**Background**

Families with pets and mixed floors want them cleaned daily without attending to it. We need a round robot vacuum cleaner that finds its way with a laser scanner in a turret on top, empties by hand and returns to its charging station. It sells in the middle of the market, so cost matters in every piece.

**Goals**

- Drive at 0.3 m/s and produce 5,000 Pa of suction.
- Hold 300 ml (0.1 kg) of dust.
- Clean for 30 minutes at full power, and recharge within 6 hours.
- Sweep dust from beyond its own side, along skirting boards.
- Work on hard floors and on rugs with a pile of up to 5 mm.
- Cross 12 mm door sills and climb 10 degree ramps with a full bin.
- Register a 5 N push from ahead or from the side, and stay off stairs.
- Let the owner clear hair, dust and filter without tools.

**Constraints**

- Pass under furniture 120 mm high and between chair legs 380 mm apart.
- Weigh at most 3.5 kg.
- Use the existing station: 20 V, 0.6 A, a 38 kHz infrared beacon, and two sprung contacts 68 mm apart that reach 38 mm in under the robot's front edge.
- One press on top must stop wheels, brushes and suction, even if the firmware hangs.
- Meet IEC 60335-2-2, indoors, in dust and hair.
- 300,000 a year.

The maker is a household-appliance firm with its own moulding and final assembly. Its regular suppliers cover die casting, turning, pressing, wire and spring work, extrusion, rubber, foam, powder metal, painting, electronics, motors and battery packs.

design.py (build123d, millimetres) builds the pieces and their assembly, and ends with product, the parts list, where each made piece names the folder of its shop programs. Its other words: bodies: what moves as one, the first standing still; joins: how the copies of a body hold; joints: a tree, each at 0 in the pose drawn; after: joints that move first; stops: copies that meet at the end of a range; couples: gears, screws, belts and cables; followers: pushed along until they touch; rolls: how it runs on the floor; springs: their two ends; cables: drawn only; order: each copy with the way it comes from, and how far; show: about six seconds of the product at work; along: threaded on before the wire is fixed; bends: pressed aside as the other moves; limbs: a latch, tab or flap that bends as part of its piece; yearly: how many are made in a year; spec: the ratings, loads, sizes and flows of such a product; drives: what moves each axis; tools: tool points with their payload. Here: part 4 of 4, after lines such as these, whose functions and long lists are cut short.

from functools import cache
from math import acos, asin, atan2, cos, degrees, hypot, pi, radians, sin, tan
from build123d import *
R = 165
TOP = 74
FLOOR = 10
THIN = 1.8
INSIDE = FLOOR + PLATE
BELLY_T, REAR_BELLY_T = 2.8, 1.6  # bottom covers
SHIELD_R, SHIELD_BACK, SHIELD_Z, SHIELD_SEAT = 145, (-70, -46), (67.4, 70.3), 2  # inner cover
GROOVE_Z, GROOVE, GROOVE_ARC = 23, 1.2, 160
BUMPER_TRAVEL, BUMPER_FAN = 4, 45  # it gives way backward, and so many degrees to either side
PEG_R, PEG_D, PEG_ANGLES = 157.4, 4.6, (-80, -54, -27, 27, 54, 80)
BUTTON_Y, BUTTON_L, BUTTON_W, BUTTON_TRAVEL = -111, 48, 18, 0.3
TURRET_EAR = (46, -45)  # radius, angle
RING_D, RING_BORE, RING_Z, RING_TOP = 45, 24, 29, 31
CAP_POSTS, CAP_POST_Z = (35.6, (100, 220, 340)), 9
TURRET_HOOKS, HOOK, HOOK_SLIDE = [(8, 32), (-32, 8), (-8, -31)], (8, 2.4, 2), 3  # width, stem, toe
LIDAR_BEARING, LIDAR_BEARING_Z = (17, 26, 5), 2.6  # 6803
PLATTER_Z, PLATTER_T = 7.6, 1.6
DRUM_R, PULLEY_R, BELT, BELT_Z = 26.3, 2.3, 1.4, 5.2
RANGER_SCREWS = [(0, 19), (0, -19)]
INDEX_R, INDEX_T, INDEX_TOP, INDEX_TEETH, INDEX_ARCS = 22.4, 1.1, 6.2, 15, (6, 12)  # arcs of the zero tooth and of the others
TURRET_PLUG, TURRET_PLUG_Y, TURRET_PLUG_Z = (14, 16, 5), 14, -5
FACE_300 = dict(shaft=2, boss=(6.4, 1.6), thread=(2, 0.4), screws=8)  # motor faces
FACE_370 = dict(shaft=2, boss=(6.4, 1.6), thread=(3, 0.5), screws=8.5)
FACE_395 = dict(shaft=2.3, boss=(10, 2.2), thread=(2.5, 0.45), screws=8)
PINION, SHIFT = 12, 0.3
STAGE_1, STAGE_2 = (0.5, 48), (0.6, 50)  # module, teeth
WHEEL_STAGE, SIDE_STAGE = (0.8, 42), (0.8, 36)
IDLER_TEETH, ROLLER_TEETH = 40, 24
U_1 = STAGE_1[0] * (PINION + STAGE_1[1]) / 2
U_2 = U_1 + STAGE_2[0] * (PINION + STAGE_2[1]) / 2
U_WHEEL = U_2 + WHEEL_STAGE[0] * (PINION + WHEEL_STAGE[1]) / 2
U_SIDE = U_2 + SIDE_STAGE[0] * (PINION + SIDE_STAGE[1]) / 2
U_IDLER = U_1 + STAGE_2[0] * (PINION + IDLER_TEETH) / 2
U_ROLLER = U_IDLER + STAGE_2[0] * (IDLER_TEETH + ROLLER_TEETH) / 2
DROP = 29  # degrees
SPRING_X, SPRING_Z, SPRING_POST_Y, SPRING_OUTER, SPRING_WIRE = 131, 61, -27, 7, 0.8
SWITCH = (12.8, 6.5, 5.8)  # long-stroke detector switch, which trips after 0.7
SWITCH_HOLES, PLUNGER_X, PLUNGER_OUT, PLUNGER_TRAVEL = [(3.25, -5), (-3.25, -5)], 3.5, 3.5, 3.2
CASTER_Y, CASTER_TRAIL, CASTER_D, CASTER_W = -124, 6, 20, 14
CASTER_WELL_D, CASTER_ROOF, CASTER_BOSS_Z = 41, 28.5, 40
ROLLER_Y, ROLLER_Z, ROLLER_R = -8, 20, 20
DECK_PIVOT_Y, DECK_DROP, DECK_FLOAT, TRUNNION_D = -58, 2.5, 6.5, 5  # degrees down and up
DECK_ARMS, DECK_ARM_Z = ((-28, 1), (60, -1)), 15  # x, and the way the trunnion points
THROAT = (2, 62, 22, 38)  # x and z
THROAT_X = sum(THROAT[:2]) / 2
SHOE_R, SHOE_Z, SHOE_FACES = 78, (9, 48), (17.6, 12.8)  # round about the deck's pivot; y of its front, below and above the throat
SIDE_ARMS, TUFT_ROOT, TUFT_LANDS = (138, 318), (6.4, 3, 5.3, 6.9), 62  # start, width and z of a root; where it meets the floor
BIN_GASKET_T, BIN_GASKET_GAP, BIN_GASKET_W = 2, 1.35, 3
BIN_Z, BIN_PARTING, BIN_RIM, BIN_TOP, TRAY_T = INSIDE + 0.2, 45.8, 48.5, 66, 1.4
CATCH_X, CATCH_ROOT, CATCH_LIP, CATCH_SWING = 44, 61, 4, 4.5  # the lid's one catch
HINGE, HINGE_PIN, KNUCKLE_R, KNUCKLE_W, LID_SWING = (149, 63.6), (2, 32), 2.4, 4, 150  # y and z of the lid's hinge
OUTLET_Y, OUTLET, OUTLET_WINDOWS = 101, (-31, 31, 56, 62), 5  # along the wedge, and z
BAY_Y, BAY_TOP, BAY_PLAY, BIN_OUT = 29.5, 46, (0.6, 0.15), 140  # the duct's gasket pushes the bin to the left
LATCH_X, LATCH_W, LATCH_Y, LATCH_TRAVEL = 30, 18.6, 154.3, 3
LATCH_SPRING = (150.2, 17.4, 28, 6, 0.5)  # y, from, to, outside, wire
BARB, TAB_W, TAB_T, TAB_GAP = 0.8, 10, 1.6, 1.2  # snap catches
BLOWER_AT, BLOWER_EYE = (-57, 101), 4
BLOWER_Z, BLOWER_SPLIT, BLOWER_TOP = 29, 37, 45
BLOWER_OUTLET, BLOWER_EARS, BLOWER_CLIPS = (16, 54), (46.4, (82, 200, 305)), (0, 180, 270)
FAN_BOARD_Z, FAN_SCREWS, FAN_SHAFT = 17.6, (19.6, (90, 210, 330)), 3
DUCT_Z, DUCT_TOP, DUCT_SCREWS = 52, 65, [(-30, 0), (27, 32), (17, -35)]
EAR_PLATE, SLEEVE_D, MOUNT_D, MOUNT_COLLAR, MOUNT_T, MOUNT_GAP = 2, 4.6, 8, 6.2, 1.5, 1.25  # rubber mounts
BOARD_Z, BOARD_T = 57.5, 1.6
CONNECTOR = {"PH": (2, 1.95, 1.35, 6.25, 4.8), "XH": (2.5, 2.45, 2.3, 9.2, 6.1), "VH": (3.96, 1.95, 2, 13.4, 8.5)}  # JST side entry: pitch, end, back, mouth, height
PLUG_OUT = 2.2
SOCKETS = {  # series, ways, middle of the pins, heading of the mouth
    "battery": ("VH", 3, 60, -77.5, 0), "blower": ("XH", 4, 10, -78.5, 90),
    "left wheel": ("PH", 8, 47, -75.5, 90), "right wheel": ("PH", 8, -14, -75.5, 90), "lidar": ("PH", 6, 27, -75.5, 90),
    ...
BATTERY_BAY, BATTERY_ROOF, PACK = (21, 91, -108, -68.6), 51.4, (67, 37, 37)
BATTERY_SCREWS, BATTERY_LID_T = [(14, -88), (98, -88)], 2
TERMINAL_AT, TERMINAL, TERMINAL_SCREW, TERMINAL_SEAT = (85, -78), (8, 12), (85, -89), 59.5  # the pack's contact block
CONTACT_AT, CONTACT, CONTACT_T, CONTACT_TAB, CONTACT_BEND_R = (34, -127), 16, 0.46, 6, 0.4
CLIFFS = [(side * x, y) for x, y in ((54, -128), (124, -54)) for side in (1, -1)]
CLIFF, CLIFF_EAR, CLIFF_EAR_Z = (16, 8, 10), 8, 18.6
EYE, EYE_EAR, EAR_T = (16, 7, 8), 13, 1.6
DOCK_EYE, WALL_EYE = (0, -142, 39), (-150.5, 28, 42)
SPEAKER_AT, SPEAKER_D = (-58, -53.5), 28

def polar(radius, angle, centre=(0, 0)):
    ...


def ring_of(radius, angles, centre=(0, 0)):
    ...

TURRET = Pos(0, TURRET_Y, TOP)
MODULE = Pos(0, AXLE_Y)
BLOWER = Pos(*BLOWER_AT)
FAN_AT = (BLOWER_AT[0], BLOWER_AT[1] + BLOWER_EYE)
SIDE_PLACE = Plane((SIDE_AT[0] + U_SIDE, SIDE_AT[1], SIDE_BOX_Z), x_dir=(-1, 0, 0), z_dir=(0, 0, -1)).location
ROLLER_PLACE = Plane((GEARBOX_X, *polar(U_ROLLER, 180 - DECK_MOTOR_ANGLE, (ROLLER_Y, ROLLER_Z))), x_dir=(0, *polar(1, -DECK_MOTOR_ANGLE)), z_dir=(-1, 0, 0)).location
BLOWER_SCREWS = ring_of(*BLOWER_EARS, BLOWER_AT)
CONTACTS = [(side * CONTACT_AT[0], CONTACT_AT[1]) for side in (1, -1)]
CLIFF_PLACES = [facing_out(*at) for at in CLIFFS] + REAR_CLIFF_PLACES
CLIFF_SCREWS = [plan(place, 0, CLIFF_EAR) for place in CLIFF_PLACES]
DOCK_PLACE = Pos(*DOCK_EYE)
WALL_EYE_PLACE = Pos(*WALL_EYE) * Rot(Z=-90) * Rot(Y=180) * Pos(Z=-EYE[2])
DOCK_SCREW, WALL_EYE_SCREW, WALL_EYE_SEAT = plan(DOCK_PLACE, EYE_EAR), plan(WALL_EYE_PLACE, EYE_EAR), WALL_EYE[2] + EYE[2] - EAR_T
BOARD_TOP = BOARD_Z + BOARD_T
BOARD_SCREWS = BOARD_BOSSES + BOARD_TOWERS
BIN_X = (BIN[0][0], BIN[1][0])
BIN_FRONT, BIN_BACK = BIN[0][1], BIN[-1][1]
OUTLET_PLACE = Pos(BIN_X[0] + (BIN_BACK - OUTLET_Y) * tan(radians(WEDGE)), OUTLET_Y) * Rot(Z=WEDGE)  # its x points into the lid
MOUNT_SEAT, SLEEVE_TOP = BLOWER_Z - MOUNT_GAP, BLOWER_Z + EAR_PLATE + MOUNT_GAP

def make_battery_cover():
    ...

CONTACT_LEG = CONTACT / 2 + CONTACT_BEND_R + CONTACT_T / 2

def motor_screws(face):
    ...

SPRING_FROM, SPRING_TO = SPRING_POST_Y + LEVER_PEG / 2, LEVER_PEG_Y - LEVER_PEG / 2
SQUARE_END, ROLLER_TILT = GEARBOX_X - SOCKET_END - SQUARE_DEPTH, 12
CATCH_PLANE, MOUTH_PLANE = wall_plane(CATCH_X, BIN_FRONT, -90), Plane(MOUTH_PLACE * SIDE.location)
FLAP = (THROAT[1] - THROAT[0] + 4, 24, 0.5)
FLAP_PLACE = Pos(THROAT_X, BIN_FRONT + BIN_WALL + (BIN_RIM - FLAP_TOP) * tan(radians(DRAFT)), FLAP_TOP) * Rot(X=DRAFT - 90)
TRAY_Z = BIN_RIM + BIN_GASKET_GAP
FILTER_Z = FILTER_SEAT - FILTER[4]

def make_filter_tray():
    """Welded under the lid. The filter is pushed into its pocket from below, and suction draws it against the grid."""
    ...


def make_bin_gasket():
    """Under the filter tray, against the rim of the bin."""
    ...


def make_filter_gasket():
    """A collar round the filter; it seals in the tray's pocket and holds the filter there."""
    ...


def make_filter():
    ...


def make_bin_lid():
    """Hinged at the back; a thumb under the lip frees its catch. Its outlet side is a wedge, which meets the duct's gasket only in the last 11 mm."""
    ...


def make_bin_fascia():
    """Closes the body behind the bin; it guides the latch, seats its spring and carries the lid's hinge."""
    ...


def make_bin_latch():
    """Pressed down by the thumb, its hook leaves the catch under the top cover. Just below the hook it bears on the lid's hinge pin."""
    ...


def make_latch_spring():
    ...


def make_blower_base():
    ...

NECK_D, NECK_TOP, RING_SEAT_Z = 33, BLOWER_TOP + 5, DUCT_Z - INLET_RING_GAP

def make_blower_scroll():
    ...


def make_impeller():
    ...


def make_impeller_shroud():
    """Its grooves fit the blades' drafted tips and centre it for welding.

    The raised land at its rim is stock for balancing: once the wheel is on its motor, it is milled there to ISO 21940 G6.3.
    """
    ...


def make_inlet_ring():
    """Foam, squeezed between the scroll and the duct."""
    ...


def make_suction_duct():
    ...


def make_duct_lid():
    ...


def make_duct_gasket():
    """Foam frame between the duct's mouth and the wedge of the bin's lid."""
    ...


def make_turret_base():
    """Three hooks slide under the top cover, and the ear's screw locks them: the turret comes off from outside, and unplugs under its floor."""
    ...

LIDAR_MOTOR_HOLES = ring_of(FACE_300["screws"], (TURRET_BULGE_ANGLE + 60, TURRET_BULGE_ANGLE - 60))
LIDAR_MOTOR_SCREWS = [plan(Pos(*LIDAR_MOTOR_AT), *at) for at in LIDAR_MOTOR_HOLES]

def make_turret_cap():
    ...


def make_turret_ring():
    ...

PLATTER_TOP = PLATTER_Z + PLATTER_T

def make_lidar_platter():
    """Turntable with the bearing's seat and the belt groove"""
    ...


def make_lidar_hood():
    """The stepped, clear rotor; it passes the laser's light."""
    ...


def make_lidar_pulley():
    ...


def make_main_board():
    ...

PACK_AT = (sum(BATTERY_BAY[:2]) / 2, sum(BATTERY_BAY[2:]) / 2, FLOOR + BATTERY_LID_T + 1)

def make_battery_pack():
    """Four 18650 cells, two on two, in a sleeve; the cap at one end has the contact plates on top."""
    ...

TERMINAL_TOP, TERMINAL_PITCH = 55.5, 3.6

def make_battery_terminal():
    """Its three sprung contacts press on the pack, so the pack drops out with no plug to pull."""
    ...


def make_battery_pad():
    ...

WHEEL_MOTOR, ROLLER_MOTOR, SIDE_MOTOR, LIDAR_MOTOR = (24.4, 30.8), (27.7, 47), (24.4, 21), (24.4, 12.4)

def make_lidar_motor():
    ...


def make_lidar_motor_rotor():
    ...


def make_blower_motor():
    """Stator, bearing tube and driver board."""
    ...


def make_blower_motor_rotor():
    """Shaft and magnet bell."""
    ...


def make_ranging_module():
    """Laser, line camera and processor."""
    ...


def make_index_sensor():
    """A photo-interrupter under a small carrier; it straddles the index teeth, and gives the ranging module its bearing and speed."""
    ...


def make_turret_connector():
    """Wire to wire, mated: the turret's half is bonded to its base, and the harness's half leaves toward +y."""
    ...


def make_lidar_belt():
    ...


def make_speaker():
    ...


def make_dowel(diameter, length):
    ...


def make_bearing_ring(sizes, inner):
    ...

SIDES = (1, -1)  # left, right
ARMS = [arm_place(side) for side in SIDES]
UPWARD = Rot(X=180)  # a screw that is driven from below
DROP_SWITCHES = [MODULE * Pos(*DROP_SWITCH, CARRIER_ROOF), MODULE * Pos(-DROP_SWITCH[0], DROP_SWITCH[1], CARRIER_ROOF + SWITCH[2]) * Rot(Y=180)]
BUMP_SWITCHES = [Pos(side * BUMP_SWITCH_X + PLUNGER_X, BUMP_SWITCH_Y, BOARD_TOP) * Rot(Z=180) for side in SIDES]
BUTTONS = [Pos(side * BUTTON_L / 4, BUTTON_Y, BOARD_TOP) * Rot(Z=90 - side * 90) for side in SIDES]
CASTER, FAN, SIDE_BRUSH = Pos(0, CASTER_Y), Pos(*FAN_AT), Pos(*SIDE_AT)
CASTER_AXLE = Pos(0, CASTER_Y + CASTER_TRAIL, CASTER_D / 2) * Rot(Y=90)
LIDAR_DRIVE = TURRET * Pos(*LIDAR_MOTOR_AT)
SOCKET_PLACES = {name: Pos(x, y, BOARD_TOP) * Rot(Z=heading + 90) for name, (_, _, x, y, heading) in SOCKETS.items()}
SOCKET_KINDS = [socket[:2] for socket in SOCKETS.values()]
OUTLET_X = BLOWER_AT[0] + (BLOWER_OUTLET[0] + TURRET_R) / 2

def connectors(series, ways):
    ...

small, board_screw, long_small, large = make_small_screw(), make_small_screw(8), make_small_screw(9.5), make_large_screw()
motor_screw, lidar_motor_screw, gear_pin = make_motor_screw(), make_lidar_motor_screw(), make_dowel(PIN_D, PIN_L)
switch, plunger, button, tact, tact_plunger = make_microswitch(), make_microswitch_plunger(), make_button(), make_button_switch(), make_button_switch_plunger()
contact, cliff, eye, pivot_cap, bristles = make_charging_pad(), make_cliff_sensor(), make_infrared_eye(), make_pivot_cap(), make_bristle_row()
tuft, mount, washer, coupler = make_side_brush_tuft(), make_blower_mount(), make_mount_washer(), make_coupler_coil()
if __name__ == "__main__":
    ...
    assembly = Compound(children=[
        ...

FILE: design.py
        Location() * make_filter_tray(),  # Filter tray-1
        Pos(Z=TRAY_Z - BIN_GASKET_T) * make_bin_gasket(),  # Bin gasket-1
        Pos(Z=FILTER_Z + 1) * make_filter_gasket(),  # Filter gasket-1

        Location() * make_filter(),  # Filter-1
        Location() * make_bin_lid(),  # Bin lid-1
        Pos(LATCH_X - HINGE_PIN[1] / 2, *HINGE) * Rot(Y=90) * make_dowel(*HINGE_PIN),  # Hinge pin-1
        Location() * make_bin_fascia(),  # Bin fascia-1
        Location() * make_bin_latch(),  # Bin latch-1
        Pos(LATCH_X, *LATCH_SPRING[:2]) * make_latch_spring(),  # Latch spring-1
        # blower
        BLOWER * make_blower_base(),  # Blower base-1
        BLOWER * make_blower_scroll(),  # Blower scroll-1
        *[Pos(*at) * face * mount for face in (Pos(Z=BLOWER_Z) * UPWARD, Pos(Z=BLOWER_Z + EAR_PLATE)) for at in BLOWER_SCREWS],  # Blower mount
        *[Pos(*at, SLEEVE_TOP) * washer for at in BLOWER_SCREWS],  # Mount washer
        *[Pos(*at, SLEEVE_TOP + 0.5) * long_small for at in BLOWER_SCREWS],  # Blower screw
        FAN * make_blower_motor(),  # Blower motor-1
        FAN * make_blower_motor_rotor(),  # Blower motor rotor-1
        *[Pos(*at, FAN_BOARD_Z - BOARD_T) * UPWARD * small for at in ring_of(*FAN_SCREWS, FAN_AT)],  # Blower motor screw
        FAN * make_impeller(),  # Impeller-1
        FAN * make_impeller_shroud(),  # Impeller shroud-1
        FAN * Pos(Z=RING_SEAT_Z) * make_inlet_ring(),  # Inlet seal ring-1
        Location() * make_suction_duct(),  # Suction duct-1
        Location() * make_duct_lid(),  # Duct lid-1
        *[FAN * Pos(*at, DUCT_Z + THIN) * small for at in DUCT_SCREWS],  # Duct screw
        MOUTH_PLANE.location * make_duct_gasket(),  # Duct gasket-1
        # turret
        TURRET * make_turret_base(),  # Turret base-1
        TURRET * make_turret_cap(),  # Turret cap-1
        TURRET * make_turret_ring(),  # Turret ring-1
        TURRET * Pos(*polar(*TURRET_EAR), 3) * long_small,  # Ear screw-1
        *[TURRET * Pos(*at, CAP_POST_Z - THIN) * UPWARD * small for at in ring_of(*CAP_POSTS)],  # Cap screw
        TURRET * Pos(Z=LIDAR_BEARING_Z) * make_bearing_ring(LIDAR_BEARING, True),  # Lidar bearing inner ring-1
        TURRET * Pos(Z=LIDAR_BEARING_Z) * make_bearing_ring(LIDAR_BEARING, False),  # Lidar bearing outer ring-1
        TURRET * make_lidar_platter(),  # Lidar platter-1
        TURRET * make_lidar_hood(),  # Lidar hood-1
        TURRET * make_ranging_module(),  # Ranging module-1
        TURRET * make_index_sensor(),  # Index sensor-1
        TURRET * Pos(0, TURRET_PLUG_Y, TURRET_PLUG_Z) * make_turret_connector(),  # Turret connector-1
        *[TURRET * Pos(*at, PLATTER_TOP + 1.4) * small for at in RANGER_SCREWS],  # Ranger screw
        *[TURRET * Pos(Z=z) * coupler for z in (THIN, PLATTER_Z - 2.4)],  # Coupler coil
        LIDAR_DRIVE * make_lidar_motor(),  # Lidar motor-1
        LIDAR_DRIVE * make_lidar_motor_rotor(),  # Lidar motor rotor-1
        *[TURRET * Pos(*at, THIN) * lidar_motor_screw for at in LIDAR_MOTOR_SCREWS],  # Lidar motor screw
        LIDAR_DRIVE * make_lidar_pulley(),  # Lidar pulley-1
        TURRET * make_lidar_belt(),  # Lidar belt-1
        # electrics
        Pos(Z=BOARD_Z) * make_main_board(),  # Main board-1
        *[Pos(*at, BOARD_TOP + SHIELD_SEAT) * board_screw for at in BOARD_SCREWS],  # Board screw
        *[place * tact for place in BUTTONS],  # Button switch
        *[place * tact_plunger for place in BUTTONS],  # Button switch plunger
        *[place * switch for place in BUMP_SWITCHES],  # Bumper switch
        *[place * plunger for place in BUMP_SWITCHES],  # Bumper switch plunger
        *connectors("VH", 3),  # Connector VH3
        *connectors("XH", 4),  # Connector XH4
        *connectors("PH", 8),  # Connector PH8
        *connectors("PH", 6),  # Connector PH6
        *connectors("PH", 3),  # Connector PH3
        *connectors("PH", 2),  # Connector PH2
        Pos(*PACK_AT) * make_battery_pack(),  # Battery pack-1
        Pos(*PACK_AT) * Pos(Z=PACK[2]) * make_battery_pad(),  # Battery pad-1
        Pos(*TERMINAL_AT) * make_battery_terminal(),  # Battery terminal-1
        Pos(*TERMINAL_SCREW, TERMINAL_SEAT + EAR_T) * board_screw,  # Terminal screw-1
        Location() * make_battery_cover(),  # Battery cover-1
        *[Pos(*at, FLOOR) * UPWARD * small for at in BATTERY_SCREWS],  # Battery screw
        *[Pos(*at, FLOOR - BELLY_T) * contact for at in CONTACTS],  # Charging pad
        *[place * cliff for place in CLIFF_PLACES],  # Cliff sensor
        *[Pos(*at, CLIFF_EAR_Z + EAR_T) * small for at in CLIFF_SCREWS],  # Cliff screw
        DOCK_PLACE * eye,  # Dock receiver-1
        WALL_EYE_PLACE * eye,  # Wall sensor-1
        *[Pos(*at, z + EAR_T) * small for at, z in ((DOCK_SCREW, DOCK_EYE[2]), (WALL_EYE_SCREW, WALL_EYE_SEAT))],  # Sensor screw
        Pos(*SPEAKER_AT, INSIDE) * make_speaker(),  # Speaker-1
    ])


# ---------------------------------------------------------------- product

X, Y, UP, DOWN = [1, 0, 0], [0, 1, 0], [0, 0, 1], [0, 0, -1]
SHELL, BLACK, GEAR, TEAL, FOAM = "#3b3c3f plastic", "#1b1b1d plastic", "#ece8dc plastic", "#5cc9c4 plastic", "dark grey foam"
FAN_MOTOR = "brushless fan motor 14.4 V 40 W, 28000 rpm, knurled shaft, with driver"
DRIVE_BEARING_NAME = "ball bearing 6701-2RS, 12 x 18 x 4"
PLUG_AMPS = {"PH": 2, "XH": 3, "VH": 10}
NAMES = ("left", "right")


def made(name, material, finish, **more):
    return {name: {"folder": name.lower().replace(" ", "_"), "material": material, "finish": finish, **more}}


def bought(name, what, finish, material, grams, **more):
    return {name: {"bought": what, "finish": finish, "material": material, "grams": grams, **more}}


def motor(name, what, grams, face, screws=None):
    diameter, pitch = face["thread"]
    tapped = [{"male": False, "d": diameter, "pitch": pitch, "from": [*at, 0], "to": [*at, -4.5]} for at in screws or motor_screws(face)]
    return bought(name, what, "zinc steel", "steel", grams[0], threads=tapped) | bought(f"{name} rotor", what, "steel", "steel", grams[1])


def switch_unit(name, what, grams):
    return bought(name, what, BLACK, "PBT", grams) | bought(f"{name} plunger", what, "red plastic", "PBT", 0.05)


def standard(what, *names):
    return {name: {"bought": what} for name in names}


def copies(name, first, last=None):
    """Copies first to last, or 1 to first."""
    return [f"{name}-{k}" for k in (range(first, last + 1) if last else range(1, first + 1))]


def one(*names):
    return [f"{name}-1" for name in names]


def put(what, way=None, travel=30, **more):
    step = {"put": what if isinstance(what, list) else [what]}
    return step | ({"from": way, "travel": travel} if way else {}) | more


def group(name, *steps):
    return {"group": name, "steps": list(steps)}


def hinge(name, on, at, axis, **more):
    return {"name": name, "type": "hinge", "on": on, "moves": name, "at": list(at), "axis": axis, **more}


def slide(name, on, at, axis, travel, **more):
    return {"name": name, "type": "slide", "on": on, "moves": name, "at": list(at), "axis": axis, "range": [0, travel], **more}


def mesh(follows, drive, driver_teeth, follower_teeth, *between):
    return {"follows": follows, "drive": drive, "ratio": -driver_teeth / follower_teeth, "between": list(between)}


def spot(place, *at):
    return list((place * Pos(*at)).position)


def opposite(way):
    return [-v for v in way]


MOTOR_PINIONS = copies("Motor pinion", 3) + one("Roller pinion")
MOTOR_SCREWS = copies("Motor screw", 6) + copies("Roller motor screw", 2)  # each has a locking patch on its thread


def box_fittings(k):
    """Pins and screws of gearbox k."""
    return copies("Gear pin", 2 * k - 1, 2 * k), MOTOR_SCREWS[2 * k - 2:2 * k], copies("Lid screw", 3 * k - 2, 3 * k)


def box_opening(k, case, motor_parts, out):
    """The first steps of every gearbox: motor, pinion, pins and first cluster."""
    pins, screws, _ = box_fittings(k)
    return [put(case), put(motor_parts, opposite(out), 45), put(screws, out), put(MOTOR_PINIONS[k - 1], out), put(pins, out), put(f"First cluster gear-{k}", out)]


pieces = (
    made("Chassis", "PC-ABS V0", BLACK) | made("Top cover", "ABS V0", SHELL) | made("Bumper", "ABS V0", SHELL) | made("Bumper strip", "ABS V0", SHELL)
    | made("Inner cover", "PC-ABS V0", BLACK) | made("Front bottom cover", "PC-ABS V0", BLACK) | made("Rear bottom cover", "ABS V0", BLACK)
    | made("Window frame", "ABS V0", SHELL) | made("Window", "PC", "#353a52 plastic") | made("Button", "ABS", SHELL)
    | made("Bumper spring", "stainless spring steel 301", "stainless steel", flexible=True)
    | made("Left wheel arm", "PBT-GF30", BLACK) | made("Right wheel arm", "PBT-GF30", BLACK) | made("Wheel arm lid", "PBT-GF30", BLACK)
    | made("Left wheel carrier", "PC-ABS V0", BLACK) | made("Right wheel carrier", "PC-ABS V0", BLACK)
    | made("Motor pinion", "PA6", GEAR) | made("Roller pinion", "PA6", GEAR) | made("First cluster gear", "acetal (POM)", GEAR) | made("Second cluster gear", "PA6", GEAR)
    | made("Wheel gear", "acetal (POM)", GEAR) | made("Side gear", "acetal (POM)", GEAR) | made("Idler gear", "PA6", GEAR) | made("Roller gear", "acetal (POM)", GEAR)
    | made("Axle bush", "sintered bronze", "bronze") | made("Stub bush", "sintered bronze", "bronze") | made("Wheel axle", "cold-heading steel C10C", "nickel")
    | made("Wheel", "ABS", SHELL) | made("Tyre", "TPE", "black rubber") | made("Wheel spring", "spring steel", "steel")
    | made("Caster fork", "PA6", BLACK) | made("Caster roller", "acetal (POM)", SHELL) | made("Caster stem", "cold-heading steel C10C", "nickel") | made("Caster pin", "cold-heading steel C10C", "nickel")
    | made("Brush deck", "ABS V0", BLACK) | made("Pivot cap", "acetal (POM)", GEAR) | made("Brush guard", "ABS V0", SHELL)
    | made("Guard lip", "rubber EPDM", "black rubber") | made("Throat wiper", "felt", "dark grey felt") | made("Inlet frame", "ABS V0", BLACK)
    | made("Roller gear case", "PBT-GF30", BLACK) | made("Roller gear lid", "PBT-GF30", BLACK)
    | made("Roller tube", "ABS", BLACK) | made("Roller sleeve", "rubber NR", "#2f7fb5 rubber")
    | made("Roller drive end", "ABS", GEAR) | made("Roller idle end", "ABS", GEAR) | made("Roller end cap", "acetal (POM)", BLACK)
    | made("Side gear case", "PBT-GF30", BLACK) | made("Side gear lid", "PBT-GF30", BLACK) | made("Side brush hub", "PA6", BLACK)
    | made("Bin", "PC", "clear") | made("Inlet flap", "rubber EPDM", "black rubber") | made("Filter tray", "PC", SHELL) | made("Bin lid", "PC", "clear")
    | made("Bin fascia", "ABS", SHELL) | made("Bin latch", "acetal (POM)", SHELL) | made("Latch spring", "stainless steel 304", "stainless steel")
    | made("Blower base", "PC-ABS V0", BLACK) | made("Blower scroll", "PC-ABS V0", SHELL) | made("Impeller", "PC", TEAL) | made("Impeller shroud", "PC", TEAL)
    | made("Blower mount", "rubber NR", "black rubber")
    | made("Suction duct", "ABS V0", "light grey plastic") | made("Duct lid", "ABS V0", "light grey plastic")
    | made("Throat gasket", "foam", FOAM) | made("Bin gasket", "foam", FOAM) | made("Filter gasket", "foam", FOAM) | made("Duct gasket", "foam", FOAM) | made("Inlet seal ring", "foam", FOAM)
    | made("Turret base", "ABS V0", BLACK) | made("Turret cap", "ABS V0", SHELL) | made("Turret ring", "ABS", "#c8cacc paint")
    | made("Lidar platter", "PC", TEAL) | made("Lidar hood", "PC", TEAL) | made("Lidar pulley", "PA6", GEAR)
    | made("Main board", "FR4", "green") | made("Battery cover", "PC-ABS V0", BLACK) | made("Battery pad", "foam", FOAM)
    | made("Charging pad", "brass C260", "nickel", set=True)
    | motor("Wheel motor", "DC motor 370, 14.4 V 4 W, 5100 rpm, knurled shaft, with magnetic encoder", (56, 3.5), FACE_370)
    | motor("Roller motor", "DC motor 395, 14.4 V 12 W, 10400 rpm, knurled shaft", (105, 1.8), FACE_395)
    | motor("Side motor", "DC motor 24.4 x 21, 14.4 V 1.5 W, 8500 rpm, knurled shaft", (35, 0.9), FACE_370)
    | motor("Lidar motor", "DC motor 300, 5 V 0.4 W, 3200 rpm, knurled shaft", (22, 0.5), FACE_300, LIDAR_MOTOR_HOLES)
    | bought("Blower motor", FAN_MOTOR, "green", "steel", 52) | bought("Blower motor rotor", FAN_MOTOR, "zinc steel", "steel", 24)
    | switch_unit("Drop switch", "detector switch 12.8 x 6.5, stroke 3.2, 30 V 0.1 A", 0.6)
    | switch_unit("Bumper switch", "detector switch 12.8 x 6.5, stroke 3.2, right-angle pins, 30 V 0.1 A", 0.6)
    | switch_unit("Button switch", "tactile switch 6 x 6 x 7, 24 V 50 mA", 0.3)
    | bought("Battery pack", "lithium-ion battery pack 4S1P 18650, 14.4 V 2600 mAh, 10 A, with protection board, thermistor and contact plates", "blue plastic", "steel", 200)
    | bought("Battery terminal", "battery connector, 3 spring contacts, 10 A", BLACK, "PA66", 1.2)
    | bought("Ranging module", "laser triangulation sensor, class 1, 0.15 to 8 m, 5 V 1 W", BLACK, "PC", 22)
    | bought("Index sensor", "slotted photo-interrupter, gap 2, on a carrier, 5 V 0.05 W", BLACK, "PC", 0.3)
    | bought("Turret connector", "wire-to-wire connector, 6 ways, pitch 2, keyed and latched, 2 A", "white plastic", "PA66", 1)
    | bought("Coupler coil", "inductive coupler coil with optical data link, 5 V 1 W", "copper", "copper", 1.5)
    | bought("Lidar belt", "square rubber belt 1.4 x 168, stretched to 180", "black rubber", "rubber", 0.4)
    | bought("Cliff sensor", "infrared cliff sensor 3.3 V 0.05 W", BLACK, "PC", 2.5)
    | bought("Dock receiver", "infrared receiver 38 kHz, 3.3 V 0.01 W", BLACK, "PC", 2)
    | bought("Wall sensor", "infrared distance sensor 3.3 V 0.05 W", BLACK, "PC", 2)
    | bought("Speaker", "speaker 28 mm, 8 ohm 1 W", BLACK, "steel", 7)
    | bought("Filter", "pleated air filter 64 x 74 x 6.4, with nylon mesh", "white", "paper", 12)
    | bought("Bristle row", "nylon bristle strip 151 x 8", BLACK, "PA6", 2)
    | bought("Side brush tuft", "nylon bristle tuft 78 long, set 12 degrees down", "#8d8f93 plastic", "PA6", 0.3, flexible=True)
    | standard("TAPPING 2.9x9.5", "Cover screw", "Carrier screw", "Pivot screw", "Side gearbox screw")
    | standard("TAPPING 2.2x9.5", "Strip screw", "Ear screw", "Blower screw") | standard("TAPPING 2.2x8", "Board screw", "Terminal screw")
    | standard("TAPPING 2.2x6.5", "Bottom screw", "Spring screw", "Lid screw", "Deck screw", "Blower motor screw", "Duct screw", "Cap screw", "Ranger screw", "Battery screw", "Cliff screw", "Sensor screw")
    | standard("ISO7045 M3x5", "Motor screw") | standard("ISO7045 M2.5x5", "Roller motor screw") | standard("ISO7045 M2x4", "Lidar motor screw")
    | standard("ISO2338 2x14", "Gear pin") | standard("DIN6799 3.2", "Stem clip") | standard("ISO7089 M2.5", "Mount washer")
    | bought("Hinge pin", "stainless steel pin 2 x 32, knurled for 4 at one end", "stainless steel", "stainless steel", 0.8) | bought("Roller pin", "steel pin 3 x 20, knurled for 10 at one end", "steel", "steel", 1.1)
    | bought("Drive bearing inner ring", DRIVE_BEARING_NAME, "steel", "steel", 1.2) | bought("Drive bearing outer ring", DRIVE_BEARING_NAME, "steel", "steel", 1.9)
    | standard("BEARING 683", "Roller bearing inner ring", "Roller bearing outer ring") | standard("BEARING 6803", "Lidar bearing inner ring", "Lidar bearing outer ring")
)

connector_copies = []
for series, ways in dict.fromkeys(SOCKET_KINDS):
    pieces |= bought(f"Connector {series}{ways}", f"JST {series} connector, {ways} ways, side-entry socket with keyed plug, {PLUG_AMPS[series]} A", "white plastic", "PA66", round(0.04 * ways * CONNECTOR[series][0] ** 2, 1))
    connector_copies += copies(f"Connector {series}{ways}", SOCKET_KINDS.count((series, ways)))

bodies = {
    "chassis": one("Chassis"),
    "bumper": one("Bumper", "Bumper strip", "Window frame", "Window") + copies("Strip screw", 6),
    "caster swivel": one("Caster fork", "Caster stem", "Stem clip", "Caster pin"),
    "caster roller": one("Caster roller"),
    "brush deck": one("Brush deck", "Brush guard", "Guard lip", "Roller gear case", "Roller gear lid", "Roller motor", "Roller end cap", "Roller bearing outer ring", "Drive bearing outer ring") + ["Stub bush-3"] + copies("Deck screw", 2) + sum(box_fittings(4), []),
    "roller": one("Roller gear", "Roller tube", "Roller sleeve", "Roller drive end", "Roller idle end", "Roller pin", "Roller bearing inner ring", "Drive bearing inner ring") + copies("Bristle row", 2),
    "roller idler": one("Idler gear"),
    "roller cluster": ["First cluster gear-4"],
    "roller rotor": one("Roller motor rotor", "Roller pinion"),
    "side brush": one("Side gear", "Side brush hub") + copies("Side brush tuft", len(SIDE_ARMS)),
    "side second cluster": ["Second cluster gear-3"],
    "side first cluster": ["First cluster gear-3"],
    "side rotor": ["Side motor rotor-1", "Motor pinion-3"],
    "blower": one("Blower motor rotor", "Impeller", "Impeller shroud"),
    "lidar": one("Lidar platter", "Lidar hood", "Ranging module", "Index sensor", "Lidar bearing outer ring") + ["Coupler coil-2"] + copies("Ranger screw", 2),
    "lidar rotor": one("Lidar motor rotor", "Lidar pulley"),
    "bin": one("Bin", "Inlet flap", "Bin fascia", "Latch spring"),
    "bin lid": one("Bin lid", "Filter tray", "Filter", "Filter gasket", "Bin gasket", "Hinge pin"),
    "bin latch": one("Bin latch"),
}

joints = [
    slide("bumper", "chassis", (0, -PEG_R, GROOVE_Z), Y, BUMPER_TRAVEL),  # it also floats 2.8 to either side as it moves back
    hinge("caster swivel", "chassis", (0, CASTER_Y, CASTER_ROOF + 5), UP),
    hinge("caster roller", "caster swivel", spot(CASTER_AXLE), X),
    hinge("brush deck", "chassis", (DECK_ARMS[0][0] + 4, DECK_PIVOT_Y, ROLLER_Z), X, range=[-DECK_DROP, DECK_FLOAT], lifted=True, holds_by="load"),  # the floor carries it
    hinge("roller", "brush deck", spot(ROLLER_PLACE, U_ROLLER, 0, 4), X),
    hinge("roller idler", "brush deck", spot(ROLLER_PLACE, U_IDLER, 0, 7), X),
    hinge("roller cluster", "brush deck", spot(ROLLER_PLACE, U_1, 0, 7), X),
    hinge("roller rotor", "brush deck", spot(ROLLER_PLACE), X),
    hinge("side brush", "chassis", spot(SIDE_PLACE, U_SIDE, 0, 14), UP),
    hinge("side second cluster", "chassis", spot(SIDE_PLACE, U_2, 0, 7), UP),
    hinge("side first cluster", "chassis", spot(SIDE_PLACE, U_1, 0, 7), UP),
    hinge("side rotor", "chassis", spot(SIDE_PLACE), UP),
    hinge("blower", "chassis", (*FAN_AT, BLOWER_Z - 4), UP),
    hinge("lidar", "chassis", spot(TURRET, 0, 0, BELT_Z), UP),
    hinge("lidar rotor", "chassis", spot(LIDAR_DRIVE), UP),
    slide("bin", "chassis", (sum(BIN_X) / 2, 80, 30), Y, BIN_OUT, comes_out=True, after={"bin latch": LATCH_TRAVEL}),
    hinge("bin lid", "bin", (LATCH_X, *HINGE), opposite(X), range=[0, LID_SWING], holds_by=one("Bin lid", "Bin"), after={"bin latch": LATCH_TRAVEL, "bin": BIN_OUT, "lid catch": CATCH_SWING}),
    slide("bin latch", "bin", (LATCH_X, LATCH_Y - 1, 45), DOWN, LATCH_TRAVEL),
]

couples = [
    mesh("roller idler", "roller", ROLLER_TEETH, IDLER_TEETH, "Idler gear-1", "Roller gear-1"),
    mesh("roller cluster", "roller idler", IDLER_TEETH, PINION, "First cluster gear-4", "Idler gear-1"),
    mesh("roller rotor", "roller cluster", STAGE_1[1], PINION, "Roller pinion-1", "First cluster gear-4"),
    mesh("side second cluster", "side brush", SIDE_STAGE[1], PINION, "Second cluster gear-3", "Side gear-1"),
    mesh("side first cluster", "side second cluster", STAGE_2[1], PINION, "First cluster gear-3", "Second cluster gear-3"),
    mesh("side rotor", "side first cluster", STAGE_1[1], PINION, "Motor pinion-3", "First cluster gear-3"),
    {"follows": "lidar rotor", "drive": "lidar", "between": one("Lidar pulley", "Lidar platter"), "belt": "Lidar belt-1"},
]

drives = [
    {"joint": "roller", "by": one("Roller motor", "Roller motor rotor"), "rated": 0.06, "peak": 0.13, "speed": 7800, "brake": False},
    {"joint": "side brush", "by": one("Side motor", "Side motor rotor"), "rated": 0.04, "peak": 0.15, "speed": 1020, "brake": False},
    {"joint": "blower", "by": one("Blower motor", "Blower motor rotor"), "rated": 0.01, "peak": 0.02, "speed": 168000, "brake": False},
    {"joint": "lidar", "by": one("Lidar motor", "Lidar motor rotor"), "rated": 0.004, "peak": 0.012, "speed": 2160, "brake": False},
]

stops = [
    *({"joint": "bumper", "at": end, "between": one("Bumper strip", "Chassis")} for end in (0, BUMPER_TRAVEL)),
    {"joint": "brush deck", "at": -DECK_DROP, "between": one("Brush deck", "Chassis")},
    {"joint": "brush deck", "at": DECK_FLOAT, "between": one("Brush deck", "Top cover")},
    *({"joint": "bin latch", "at": end, "between": one("Bin latch", "Bin fascia")} for end in (0, LATCH_TRAVEL)),
    {"joint": "bin", "at": 0, "between": one("Bin", "Throat gasket")},  # the gasket pushes it back against its latch
    {"joint": "bin lid", "at": 0, "between": one("Bin gasket", "Bin")},
    {"joint": "bin lid", "at": LID_SWING, "between": one("Bin lid", "Bin fascia")},
]

springs = [{"copy": "Latch spring-1", "from": ["bin", [LATCH_X, LATCH_SPRING[0], LATCH_SPRING[1]]], "to": ["bin latch", [LATCH_X, LATCH_SPRING[0], LATCH_SPRING[2]]]}]
followers = []

joins = [
    *([f"Charging pad-{k}", "Front bottom cover-1", "stake"] for k in (1, 2)),
    *([f"Gear pin-{k}", case, "press"] for k, case in zip(range(1, 9), (name for name in one("Left wheel arm", "Right wheel arm", "Side gear case", "Roller gear case") for _ in range(2)))),
    *([pinion, rotor, "press"] for pinion, rotor in zip(MOTOR_PINIONS, copies("Wheel motor rotor", 2) + one("Side motor rotor", "Roller motor rotor"))),
    *([row, "Roller sleeve-1", "glue"] for row in copies("Bristle row", 2)),
    *([bunch, "Side brush hub-1", "weld"] for bunch in copies("Side brush tuft", len(SIDE_ARMS))),
    *([connector, "Main board-1", "solder"] for connector in connector_copies),
    ["Coupler coil-2", "Lidar platter-1", "glue"],
    ["Stub bush-3", "Roller gear lid-1", "press"],
    *([*one(first, second), how] for first, second, how in (
        ("Window frame", "Bumper", "weld"), ("Window", "Window frame", "glue"), ("Speaker", "Chassis", "glue"), ("Battery pad", "Battery pack", "glue"),
        ("Caster stem", "Caster fork", "press"), ("Caster pin", "Caster fork", "snap"),
        ("Side brush hub", "Side gear", "snap"), ("Brush guard", "Brush deck", "snap"), ("Guard lip", "Brush guard", "glue"), ("Throat wiper", "Inlet frame", "glue"), ("Throat gasket", "Inlet frame", "glue"),
        ("Roller sleeve", "Roller tube", "press"), ("Roller drive end", "Roller tube", "glue"), ("Roller idle end", "Roller tube", "glue"), ("Roller pin", "Roller idle end", "press"),
        ("Roller bearing inner ring", "Roller pin", "press"), ("Roller bearing outer ring", "Roller end cap", "press"),
        ("Drive bearing inner ring", "Roller gear", "press"), ("Drive bearing outer ring", "Roller gear case", "press"),
        ("Inlet flap", "Bin", "glue"), ("Bin fascia", "Bin", "weld"), ("Filter tray", "Bin lid", "weld"), ("Hinge pin", "Bin lid", "press"),
        ("Bin gasket", "Filter tray", "glue"), ("Filter gasket", "Filter", "glue"), ("Filter gasket", "Filter tray", "press"),
        ("Blower scroll", "Blower base", "snap"), ("Impeller", "Blower motor rotor", "press"), ("Impeller shroud", "Impeller", "weld"),
        ("Duct lid", "Suction duct", "weld"), ("Duct gasket", "Suction duct", "glue"),
        ("Turret ring", "Turret cap", "weld"), ("Lidar hood", "Lidar platter", "weld"), ("Lidar pulley", "Lidar motor rotor", "press"), ("Coupler coil", "Turret base", "glue"),
        ("Lidar bearing inner ring", "Turret base", "glue"), ("Lidar bearing outer ring", "Lidar platter", "glue"), ("Index sensor", "Lidar platter", "glue"), ("Turret connector", "Turret base", "glue"),
    )),
]

wheel_steps = []
for k, (name, side, arm) in enumerate(zip(NAMES, SIDES, ARMS), 1):
    case, carrier, out = f"{name.title()} wheel arm-1", f"{name.title()} wheel carrier-1", [side, 0, 0]
    swing, road, second, first, rotor = (f"{name} {part}" for part in ("suspension", "wheel", "second cluster", "first cluster", "rotor"))
    inner_bush, outer_bush = f"Axle bush-{k}", f"Stub bush-{k}"
    bodies |= {
        swing: [case, f"Wheel arm lid-{k}", f"Wheel motor-{k}", inner_bush, outer_bush, *sum(box_fittings(k), [])],
        road: [f"{part}-{k}" for part in ("Wheel axle", "Wheel", "Tyre", "Wheel gear")],
        second: [f"Second cluster gear-{k}"],
        first: [f"First cluster gear-{k}"],
        rotor: [f"Wheel motor rotor-{k}", f"Motor pinion-{k}"],
        f"{name} drop switch": [f"Drop switch plunger-{k}"],
        f"{name} bumper switch": [f"Bumper switch plunger-{k}"],
        f"{name} button": [f"Button switch plunger-{k}", f"Button-{k}"],
    }
    joints += [
        hinge(swing, "chassis", spot(arm), X, range=[0, DROP], lifted=True),
        hinge(road, swing, spot(arm, U_WHEEL), X),
        hinge(second, swing, spot(arm, U_2, 0, 7), X),
        hinge(first, swing, spot(arm, U_1, 0, 7), X),
        hinge(rotor, swing, spot(arm), X),
        slide(f"{name} drop switch", "chassis", spot(DROP_SWITCHES[k - 1], PLUNGER_X, 0, SWITCH[2] / 2), opposite(Y), PLUNGER_TRAVEL),
        slide(f"{name} bumper switch", "chassis", spot(BUMP_SWITCHES[k - 1], PLUNGER_X, 0, SWITCH[2] / 2), Y, PLUNGER_TRAVEL),
        slide(f"{name} button", "chassis", spot(BUTTONS[k - 1], 0, 0, 3), DOWN, BUTTON_TRAVEL, holds_by=[f"Button switch-{k}", f"Button switch plunger-{k}"]),
    ]
    couples += [
        mesh(second, road, WHEEL_STAGE[1], PINION, f"Second cluster gear-{k}", f"Wheel gear-{k}"),
        mesh(first, second, STAGE_2[1], PINION, f"First cluster gear-{k}", f"Second cluster gear-{k}"),
        mesh(rotor, first, STAGE_1[1], PINION, f"Motor pinion-{k}", f"First cluster gear-{k}"),
    ]
    drives.insert(k - 1, {"joint": road, "by": [f"Wheel motor-{k}", f"Wheel motor rotor-{k}"], "rated": 0.2, "peak": 0.8, "speed": 522, "brake": False})
    stops += [{"joint": swing, "at": end, "between": [case, carrier]} for end in (0, DROP)]
    springs.append({"copy": f"Wheel spring-{k}", "from": ["chassis", spot(MODULE, side * SPRING_X, SPRING_FROM, SPRING_Z)], "to": [swing, spot(MODULE, side * SPRING_X, SPRING_TO, SPRING_Z)]})
    followers += [
        {"joint": f"{name} drop switch", "between": [f"Drop switch plunger-{k}", case], "toward": -1},
        {"joint": f"{name} bumper switch", "between": [f"Bumper switch plunger-{k}", "Bumper-1"], "toward": -1},
    ]
    joins += [
        [inner_bush, case, "press"], [outer_bush, f"Wheel arm lid-{k}", "press"], [f"Tyre-{k}", f"Wheel-{k}", "overmould"],
        [f"Wheel axle-{k}", f"Wheel-{k}", "press"], [f"Wheel axle-{k}", f"Wheel gear-{k}", "press"], [f"Drop switch-{k}", carrier, "press"],
        [f"Button-{k}", f"Button switch plunger-{k}", "press"], [f"Button switch-{k}", "Main board-1", "solder"], [f"Bumper switch-{k}", "Main board-1", "solder"],
    ]
    wheel_steps += [
        group(f"{name} wheel module",
              *box_opening(k, case, [f"Wheel motor-{k}", f"Wheel motor rotor-{k}"], out), put(inner_bush, out),
              group(f"{name} road wheel", put(f"Wheel-{k}"), put(f"Tyre-{k}", out), put(f"Wheel axle-{k}", opposite(out), 40)), put(f"@{name} road wheel", opposite(out), 60),
              put(f"Wheel gear-{k}", out), put(f"Second cluster gear-{k}", out),
              group(f"{name} arm lid", put(f"Wheel arm lid-{k}"), put(outer_bush, opposite(out))), put(f"@{name} arm lid", out), put(box_fittings(k)[2], out)),
        put(f"@{name} wheel module", UP, 80), put(carrier, UP, 50), put(copies("Carrier screw", 3 * k - 2, 3 * k), UP, 45),
        put([f"Drop switch-{k}", f"Drop switch plunger-{k}"], UP), put(f"Wheel spring-{k}", UP),
    ]

order = [
    put("Chassis-1"),
    put(copies("Cliff sensor", 6), UP, 60), put(copies("Cliff screw", 6), UP, 60), put("Speaker-1", UP, 60),
    group("caster", put("Caster fork-1"), put("Caster stem-1", DOWN, 45), group("caster axle", put("Caster roller-1"), put("Caster pin-1", X, 35)), put("@caster axle", DOWN)),
    put("@caster", DOWN, 45), put("Stem clip-1", opposite(X), 12),
    *wheel_steps,
    group("side gearbox", *box_opening(3, "Side gear case-1", one("Side motor", "Side motor rotor"), DOWN),
          put("Side gear-1", DOWN), put("Second cluster gear-3", DOWN), put("Side gear lid-1", DOWN), put(box_fittings(3)[2], DOWN)),
    put("@side gearbox", UP, 70), put(copies("Side gearbox screw", 2), UP, 55),
    group("deck", put("Brush deck-1"),
          group("roller gearbox", *box_opening(4, "Roller gear case-1", one("Roller motor", "Roller motor rotor"), opposite(X)),
                put(one("Drive bearing inner ring", "Drive bearing outer ring"), opposite(X)), put("Roller gear-1", opposite(X)), put("Idler gear-1", opposite(X)),
                group("roller lid", put("Roller gear lid-1"), put("Stub bush-3", X)), put("@roller lid", opposite(X)), put(box_fittings(4)[2], opposite(X))),
          put("@roller gearbox", opposite(X), 50), put(copies("Deck screw", 2), opposite(X))),
    put("@deck", UP, 75), put(copies("Pivot cap", 2), UP, 55), put(copies("Pivot screw", 2), UP, 60),
    group("inlet", put("Inlet frame-1"), put("Throat wiper-1", opposite(Y)), put("Throat gasket-1", Y)), put("@inlet", UP, 60),
    put(copies("Blower mount", 3), UP, 45),
    group("blower unit", put("Blower base-1"), put(one("Blower motor", "Blower motor rotor"), DOWN), put(copies("Blower motor screw", 3), DOWN),
          group("fan wheel", put("Impeller-1"), put("Impeller shroud-1", UP)), put("@fan wheel", UP), put("Blower scroll-1", UP), put("Inlet seal ring-1", UP),
          group("duct", put("Suction duct-1"), put("Duct lid-1", UP), put("Duct gasket-1", X)), put("@duct", UP), put(copies("Duct screw", 3), UP)),
    put("@blower unit", UP, 65), put(copies("Blower mount", 4, 6), UP, 45), put(copies("Mount washer", 3), UP, 45), put(copies("Blower screw", 3), UP, 50),
    group("front belly", put("Front bottom cover-1"), put(copies("Charging pad", 2), DOWN)), put("@front belly", DOWN), put("Rear bottom cover-1", DOWN), put(copies("Bottom screw", 7), DOWN),
    put("Battery terminal-1", UP), put("Terminal screw-1", UP),
    put("Bumper spring-1", UP, 50), put(copies("Spring screw", 2), UP, 45), put(one("Dock receiver", "Wall sensor"), UP, 35), put(copies("Sensor screw", 2), UP, 40),
    group("board", put("Main board-1"), put(connector_copies, UP), *(put([f"{unit}-{k}", f"{unit} plunger-{k}"], UP) for unit in ("Button switch", "Bumper switch") for k in (1, 2))),
    put("@board", UP),  # every lead is plugged in here, and the lidar's free end is laid where the top cover's opening will be
    put("Inner cover-1", UP), put(copies("Board screw", 5), UP), put(copies("Button", 2), UP),
    group("dust bin", put("Bin-1"), put("Inlet flap-1", Y, 20),
          group("fascia", put("Bin fascia-1"), put("Bin latch-1", opposite(Y)), put("Latch spring-1", opposite(Y))), put("@fascia", Y),
          group("lid", put("Bin lid-1"), put("Filter tray-1", DOWN), put("Bin gasket-1", DOWN),
                group("filter", put("Filter-1"), put("Filter gasket-1", DOWN)), put("@filter", DOWN)),
          put("@lid", UP), put("Hinge pin-1", opposite(X), 45)),
    put("@dust bin", Y, 145),
    put("Top cover-1", UP, 70), put(copies("Cover screw", 6), DOWN, 70),
    group("turret", put("Turret base-1"), put(one("Lidar motor", "Lidar motor rotor"), DOWN), put(copies("Lidar motor screw", 2), UP), put("Lidar pulley-1", UP),
          put("Coupler coil-1", UP), put("Turret connector-1", DOWN), put(one("Lidar bearing inner ring", "Lidar bearing outer ring"), UP),
          group("lidar head", put("Lidar platter-1"), put("Coupler coil-2", DOWN), put("Index sensor-1", UP), put("Ranging module-1", UP), put(copies("Ranger screw", 2), UP), put("Lidar hood-1", UP)),
          put("@lidar head", UP), put("Lidar belt-1", in_place="wound"),  # the endless belt is stretched over head and pulley
          group("cap", put("Turret cap-1"), put("Turret ring-1", UP)), put("@cap", UP), put(copies("Cap screw", 3), DOWN)),
    put("@turret", path=[[0, -HOOK_SLIDE, 0], [0, 0, 30]]), put("Ear screw-1", UP, 45),  # its connector is mated above the cover first
    group("bumper shell", put("Bumper-1"), group("window", put("Window frame-1"), put("Window-1", Y)), put("@window", Y)),
    put("@bumper shell", opposite(Y), 175), put("Bumper strip-1", DOWN), put(copies("Strip screw", 6), DOWN, 35),
    group("roller brush", put("Roller tube-1"), put("Roller sleeve-1", X, 160), put("Bristle row-1", UP), put("Bristle row-2", DOWN),
          put("Roller drive end-1", opposite(X)), put("Roller idle end-1", X), put("Roller pin-1", X),
          group("end cap", put("Roller end cap-1"), put(one("Roller bearing inner ring", "Roller bearing outer ring"), X)), put("@end cap", X)),
    put("@roller brush", turn={"at": [SQUARE_END + 1.5, ROLLER_Y, ROLLER_Z + 1], "axis": Y, "angle": ROLLER_TILT}, path=[[10, 0, -10 * tan(radians(ROLLER_TILT))], [0, 0, -45]]),
    group("guard", put("Brush guard-1"), put("Guard lip-1", DOWN)), put("@guard", DOWN),
    group("brush", put("Side brush hub-1"), put(copies("Side brush tuft", len(SIDE_ARMS)), DOWN)), put("@brush", DOWN),
    group("battery", put("Battery pack-1"), put("Battery pad-1", UP)), put("@battery", DOWN, 55), put("Battery cover-1", DOWN), put(copies("Battery screw", 2), DOWN),
]


def wire(d, finish, start, leaving, way, end, heading, body="chassis"):
    """A cable along a way of points; it arrives at its end on the body with a heading."""
    points = [Vector(point) for point in (start, *way, end)]
    headings = [Vector(leaving), *(((b - a).normalized() + (c - b).normalized()).normalized() for a, b, c in zip(points, points[1:], points[2:]))]
    through = [["chassis", list(point), list(along)] for point, along in zip(points, headings)]
    return {"d": d, "finish": finish, "through": through + [[body, list(end), heading]]}


def lead(socket, d, finish, way, end, heading, offset=0, body="chassis"):
    """A cable from a plug on the board."""
    *_, mouth, height = CONNECTOR[SOCKETS[socket][0]]
    return wire(d, finish, spot(SOCKET_PLACES[socket], offset, -mouth - PLUG_OUT, height / 2), polar(1, SOCKETS[socket][4]), way, end, heading, body)


def at_pins(socket, first, last):
    """How far the middle of these pins lies from the middle of their socket."""
    series, ways, *_ = SOCKETS[socket]
    return CONNECTOR[series][0] * (first + last - ways - 1) / 2


def turret_pin(x, end):
    """On the turret's connector: end is 1 on the harness's side, -1 on the turret's."""
    return spot(TURRET, x, TURRET_PLUG_Y + end * TURRET_PLUG[1] / 2, TURRET_PLUG_Z - TURRET_PLUG[2] / 2)


def pair(socket, d, way, ends, heading, offset=0, body="chassis", apart=X):
    """A red and a black wire that run side by side to two terminals."""
    wires = []
    for side, colour, end in zip((1, -1), ("red rubber", "black rubber"), ends):
        shift = Vector(apart) * side * 0.7 * d
        start = (SOCKET_PLACES[socket] * Pos(1, 0)).position - SOCKET_PLACES[socket].position
        wires.append(lead(socket, d, colour, [Vector(point) + shift for point in way], end, heading, offset + (side if start.dot(Vector(apart)) > 0 else -side), body))
    return wires


def tags(place, can):
    """The two solder tags on a motor's back."""
    return [spot(place, 0, way * can[0] / 3, -can[1] - 1.8) for way in (1, -1)]

CLIFF_TOP = INSIDE + CLIFF[2]
BLOWER_WAY = [(8.5, -46, 57), (-16.5, -4, 56), (-25, 22, 53), (-38.5, 50, 27), (-52.5, 68, 20)]
LIDAR_WAY = [(36, -53, 61), (55, -39, 59), (59, -15, 59), (45, 5, 60), (17, 6, 62)]
WHEEL_PLUG_Z = -WHEEL_MOTOR[1] - 4.2

# Rails
#   battery, 14.4 V, 4.6 A at full load and 8.3 A at peak: the pack, through 10 A contacts, AWG 18 wires, a 10 A plug and a slow 8 A fuse
#   input, 1.5 A: the dock's 20 V, or the battery through a power switch, each behind a diode; the start button closes that switch and
#     the controller holds it. Off, nothing hangs on the pack; on the dock the controller runs even with the pack cut off
#   charge, 0.6 A up to 16.8 V: step-down charger CN3704 on the input rail; it reads the pack's thermistor, and needs no firmware
#   drive, 14.4 V, 8 A at peak: the battery through a second switch; either button clears its latch, and so cuts all drives
#   5 V, 1 A: step-down converter TPS5430 on the input rail; feeds the amplifier and, through a switch, the lidar and its motor
#   3.3 V, 0.3 A: regulator AMS1117 on the 5 V rail; feeds the controller, the navigation module, the gyro, encoders and infrared sensors
# Drivers and inputs; each cable has the name of its socket
#   wheel motors, 1.3 A peak: a DRV8871 each; their encoders and the drop switches go to the controller: left wheel, right wheel
#   roller motor, 2 A peak: DRV8870, with a shunt that shows the controller a jam, behind a resettable fuse: roller
#   side brush motor, 0.5 A peak: a low-side transistor with a diode and a shunt, behind a resettable fuse: side brush
#   blower, 2.8 A: its own driver on the drive rail, with speed and tacho lines to the controller: blower
#   lidar motor, 0.2 A: a low-side transistor with a diode, regulated on the speed that the index sensor gives: lidar
#   ranging module and index sensor: 5 V and serial data across the coupler coils, to the navigation module: lidar
#   six cliff sensors, wall sensor and dock receiver: controller inputs: left cliff, right cliff, left front cliff, right front cliff, left rear cliff, right rear cliff, wall, dock
#   speaker: amplifier PAM8302: speaker
#   charging pads: left pad, right pad
#   the pack's thermistor: charger and controller: battery
#   bumper switches and both buttons are on the board
# Each grey cable holds the two to four signal cores of its socket, drawn as one
cables = [
    *(lead("battery", d, colour, [(83.4, y, 61.2)], (TERMINAL_AT[0] + 1.6, y, TERMINAL_TOP), DOWN, offset=k * CONNECTOR["VH"][0])
      for k, d, colour in ((-1, 2, "red rubber"), (0, 1.3, "white rubber"), (1, 2, "black rubber")) for y in [TERMINAL_AT[1] + k * TERMINAL_PITCH]),
    *pair("roller", 1.3, [(-22, -59, 59.5), (-13, -49, 53), (-21, -44, 50)], tags(ROLLER_PLACE, ROLLER_MOTOR)[::-1], opposite(X), body="brush deck"),
    *pair("side brush", 1.2, [(-88, -81, 55), (-80, -82, 48), (-58, -87, 53)], tags(SIDE_PLACE, SIDE_MOTOR), X, apart=Y),
    *pair("blower", 1.6, BLOWER_WAY, [(FAN_AT[0] + x, FAN_AT[1] - 24.5, 20) for x in (3.6, 1.2)], Y, offset=at_pins("blower", 1, 2)),
    lead("blower", 1.6, "grey rubber", [(x - 3.5, y, z) for x, y, z in BLOWER_WAY], (FAN_AT[0] - 1.2, FAN_AT[1] - 24.5, 20), Y, offset=at_pins("blower", 3, 4)),
    *pair("speaker", 1, [(-2, -57, 58), (-10, -49, 42), (-24, -49, 32), (-44, -53, 29)], [(SPEAKER_AT[0] + 4 + way * 1.5, SPEAKER_AT[1], INSIDE + 5.4) for way in (1, -1)], DOWN),
    # the lidar's six cores lie in a loop, so that their plug comes 60 out of the top cover
    lead("lidar", 2.4, "grey rubber", LIDAR_WAY, turret_pin(-2, 1), opposite(Y), offset=-2),
    *pair("lidar", 1.2, [(x, y, z - 3) for x, y, z in LIDAR_WAY], [turret_pin(x, 1) for x in (3, 5)], opposite(Y), offset=4, apart=UP),
    *(wire(1.2, colour, turret_pin(x, -1), opposite(Y), [], spot(TURRET, x + 2, y, THIN + 0.5), UP) for x, y, colour in ((-4, -0.6, "red rubber"), (-2, -2, "grey rubber"), (0, -0.6, "black rubber"))),
    *(wire(1.2, colour, turret_pin(x, -1), opposite(Y), [(x + 6, -34 + x / 2, 63), (tag[0] - 6, tag[1] - 6, 57.6)], tag, [0.6, 0.6, 0.5])
      for x, colour, tag in zip((3, 5), ("red rubber", "black rubber"), tags(LIDAR_DRIVE, LIDAR_MOTOR)[::-1])),
    lead("wall", 2, "grey rubber", [(-98, -84, 63), (-112, -56, 62), (-136, -30, 60), (-140.5, 0, 60), (-146, 20, 60)], (*WALL_EYE[:2], WALL_EYE[2] + EYE[2]), DOWN),
    lead("dock", 1.6, "grey rubber", [(-5, -137.5, 61), (-4, -142, 55)], (-3, DOCK_EYE[1], DOCK_EYE[2] + EYE[2]), DOWN),
]
cables += [  # from the turning coil up to the ranging module
    {"d": 0.6, "finish": colour, "through": [["lidar", spot(TURRET, x, 0, z), UP] for z in (PLATTER_Z - 1, PLATTER_TOP)]} for x, colour in ((2.3, "red rubber"), (-2.3, "black rubber"))
]
cables += [  # from the index sensor to the ranging module
    {"d": 0.5, "finish": colour, "through": [["lidar", spot(TURRET, INDEX_R + 0.6, y, PLATTER_TOP + 1), UP], ["lidar", spot(TURRET, 19, y, PLATTER_TOP + 5), opposite(X)]]}
    for y, colour in ((-2, "red rubber"), (0, "white rubber"), (2, "black rubber"))
]
WHEEL_WAYS = {"left": [(54, -52, 63), (84, -28, 58), (90, 4, 57), (89.6, 28, 57), (88.5, 41, 54)], "right": [(-18, -46, 63), (-44, -18, 61), (-77, 3, 59), (-82.4, 22, 57.4), (-86, 40, 54)]}
# the rear cliff sensors' leads pass over the wheel carriers, outside the springs, and come down behind them
REAR_CLIFF_STARTS = {"left": [(86, -94.5, 62.5), (97, -86, 64)], "right": [(-99, -74, 64.5)]}
REAR_CLIFF_WAY = [(112, -56, 65), (136, -30, 63), (140.5, 0, 63), (140, 40, 62), (139.5, 66, 61), (133, 82, 60), (112, 82.5, 59), (98, 81, 54), (94.8, 75.8, 40)]
for k, (name, side, arm, switch_place) in enumerate(zip(NAMES, SIDES, ARMS, DROP_SWITCHES)):
    socket, way, swing = f"{name} wheel", WHEEL_WAYS[name], f"{name} suspension"
    cables += pair(socket, 1.3, way, [spot(arm, 9.4, -side * 5.5, WHEEL_PLUG_Z + side * step) for step in (0.9, -0.9)], DOWN, offset=at_pins(socket, 1, 2), body=swing)
    cables.append(lead(socket, 2, "grey rubber", [(x + side * 3, y - 1, z + 1) for x, y, z in way], spot(arm, 8.2, -side * 5.5, WHEEL_PLUG_Z), DOWN, body=swing))
    cables += pair(socket, 1, [*((x + side * 3, y - 2, z + 4) for x, y, z in way[:4]), (side * 97, 37.5, 62.5), (side * 108, 39, 63)],
                   [spot(switch_place, x, -SWITCH[1] - 2.4, SWITCH[2] / 2 + side * 0.4) for x in (-5, 0)], [0.7 * side, 0, -0.7], offset=at_pins(socket, 7, 8))
    cables += [
        lead(f"{name} cliff", 1.6, "grey rubber", [(side * 96, -98, 60), (side * 105, -82, 48), (side * 108, -62, 36)], (*CLIFFS[k + 2], CLIFF_TOP), DOWN),
        lead(f"{name} rear cliff", 1.6, "grey rubber", REAR_CLIFF_STARTS[name] + [(side * x, y, z) for x, y, z in REAR_CLIFF_WAY], (side * 92.3, 75.3, CLIFF_TOP), DOWN),
        lead(f"{name} front cliff", 1.6, "grey rubber", [(side * 20, -137.5, 61), (side * 22, -141.5, 54), (side * 34, -134, 44), (side * 50, -129, 34)], (*CLIFFS[k], CLIFF_TOP), DOWN),
        lead(f"{name} pad", 1.3, ("red rubber", "black rubber")[k], [(side * 28, -137, 60.8), (side * 27.4, -140.6, 55.6), (side * 27, -134, 49), (side * 31, -122, 41), (side * 34, -120, 26)],
             (CONTACTS[k][0], CONTACTS[k][1] + CONTACT_LEG - 2, FLOOR + CONTACT_T), DOWN),
    ]

product = {
    "name": "Robot vacuum cleaner with lidar turret",
    "yearly": 300000,
    "pieces": pieces,
    "bodies": bodies,
    "joins": joins,
    "joints": joints,
    "stops": stops,
    "couples": couples,
    "followers": followers,
    "springs": springs,
    "bends": [one("Bumper spring", "Bumper"), *([tuft, row] for tuft in copies("Side brush tuft", len(SIDE_ARMS)) for row in one("Roller sleeve") + copies("Bristle row", 2))],
    "limbs": [
        {"name": "inlet flap", "of": "Inlet flap-1", "box": [[-FLAP[0], 4, -1], [FLAP[0], FLAP[1] + 1, 2]], "at": spot(FLAP_PLACE, 0, 4, FLAP[2] / 2), "axis": X, "range": [0, 70]},
        {"name": "lid catch", "of": "Bin lid-1", "box": [[CATCH_X - TAB_W, BAY_Y - CATCH_LIP, BIN_PARTING - 4], [CATCH_X + TAB_W, BIN_FRONT - 0.5, CATCH_ROOT - 0.2]],
         "at": [CATCH_X, BIN_FRONT - TAB_GAP - TAB_T / 2, CATCH_ROOT], "axis": opposite(X), "range": [0, CATCH_SWING], "after": {"bin latch": LATCH_TRAVEL, "bin": BIN_OUT}},
    ],
    "drives": drives,
    "tools": [{"on": "Bin-1", "at": [sum(BIN_X) / 2, 85, 30], "payload_kg": 0.1}],
    "rolls": {"along": [0, -1, 0], "wheels": [["left wheel", "Tyre-1"], ["right wheel", "Tyre-2"], ["caster roller", "Caster roller-1"]]},
    "cables": cables,
    "order": order,
    "show": [
        {"move": {"left button": BUTTON_TRAVEL}, "seconds": 0.3},
        {"move": {"left button": 0, "inlet flap": 70, "lidar": 360, "blower": 720, "roller": 360, "side brush": 180}, "seconds": 0.7},
        {"move": {"roll": 300, "lidar": 1800, "blower": 3600, "roller": 1800, "side brush": 1080}, "seconds": 2, "steady": True},
        {"move": {"roll": 330, "bumper": BUMPER_TRAVEL, "brush deck": DECK_FLOAT, "lidar": 2160, "blower": 4320, "roller": 2160, "side brush": 1260}, "seconds": 0.6},
        {"move": {"roll": 200, "caster swivel": 180, "bumper": 0, "brush deck": 0, "lidar": 2880, "blower": 5760, "roller": 2880, "side brush": 1620}, "seconds": 1.2},
        {"move": {"inlet flap": 0, "bin latch": LATCH_TRAVEL}, "seconds": 0.3},
        {"move": {"bin": BIN_OUT}, "seconds": 0.7},
        {"move": {"lid catch": CATCH_SWING}, "seconds": 0.1},
        {"move": {"bin lid": 120}, "seconds": 0.6},
    ],
    "spec": {
        "size": [2 * R, 2 * R, TOP + RING_TOP], "grams": 3000, "volts": 14.4,  # the mass is an estimate, and includes the cables
        "flows": [
            {"of": "air", "bar": 0.05, "in": [THROAT_X, SHOE_FACES[0] - 1, sum(THROAT[2:]) / 2], "out": [sum(BIN_X) / 2, 85, 35], "open": {"inlet flap": 70}, "bore": 12},
            {"of": "air", "bar": 0.05, "in": spot(OUTLET_PLACE, 5, 0, sum(OUTLET[2:]) / 2), "out": [OUTLET_X, BLOWER_AT[1] + BLOWER_OUTLET[1] - 3, BLOWER_SPLIT], "bore": 5},
        ],
    },
}
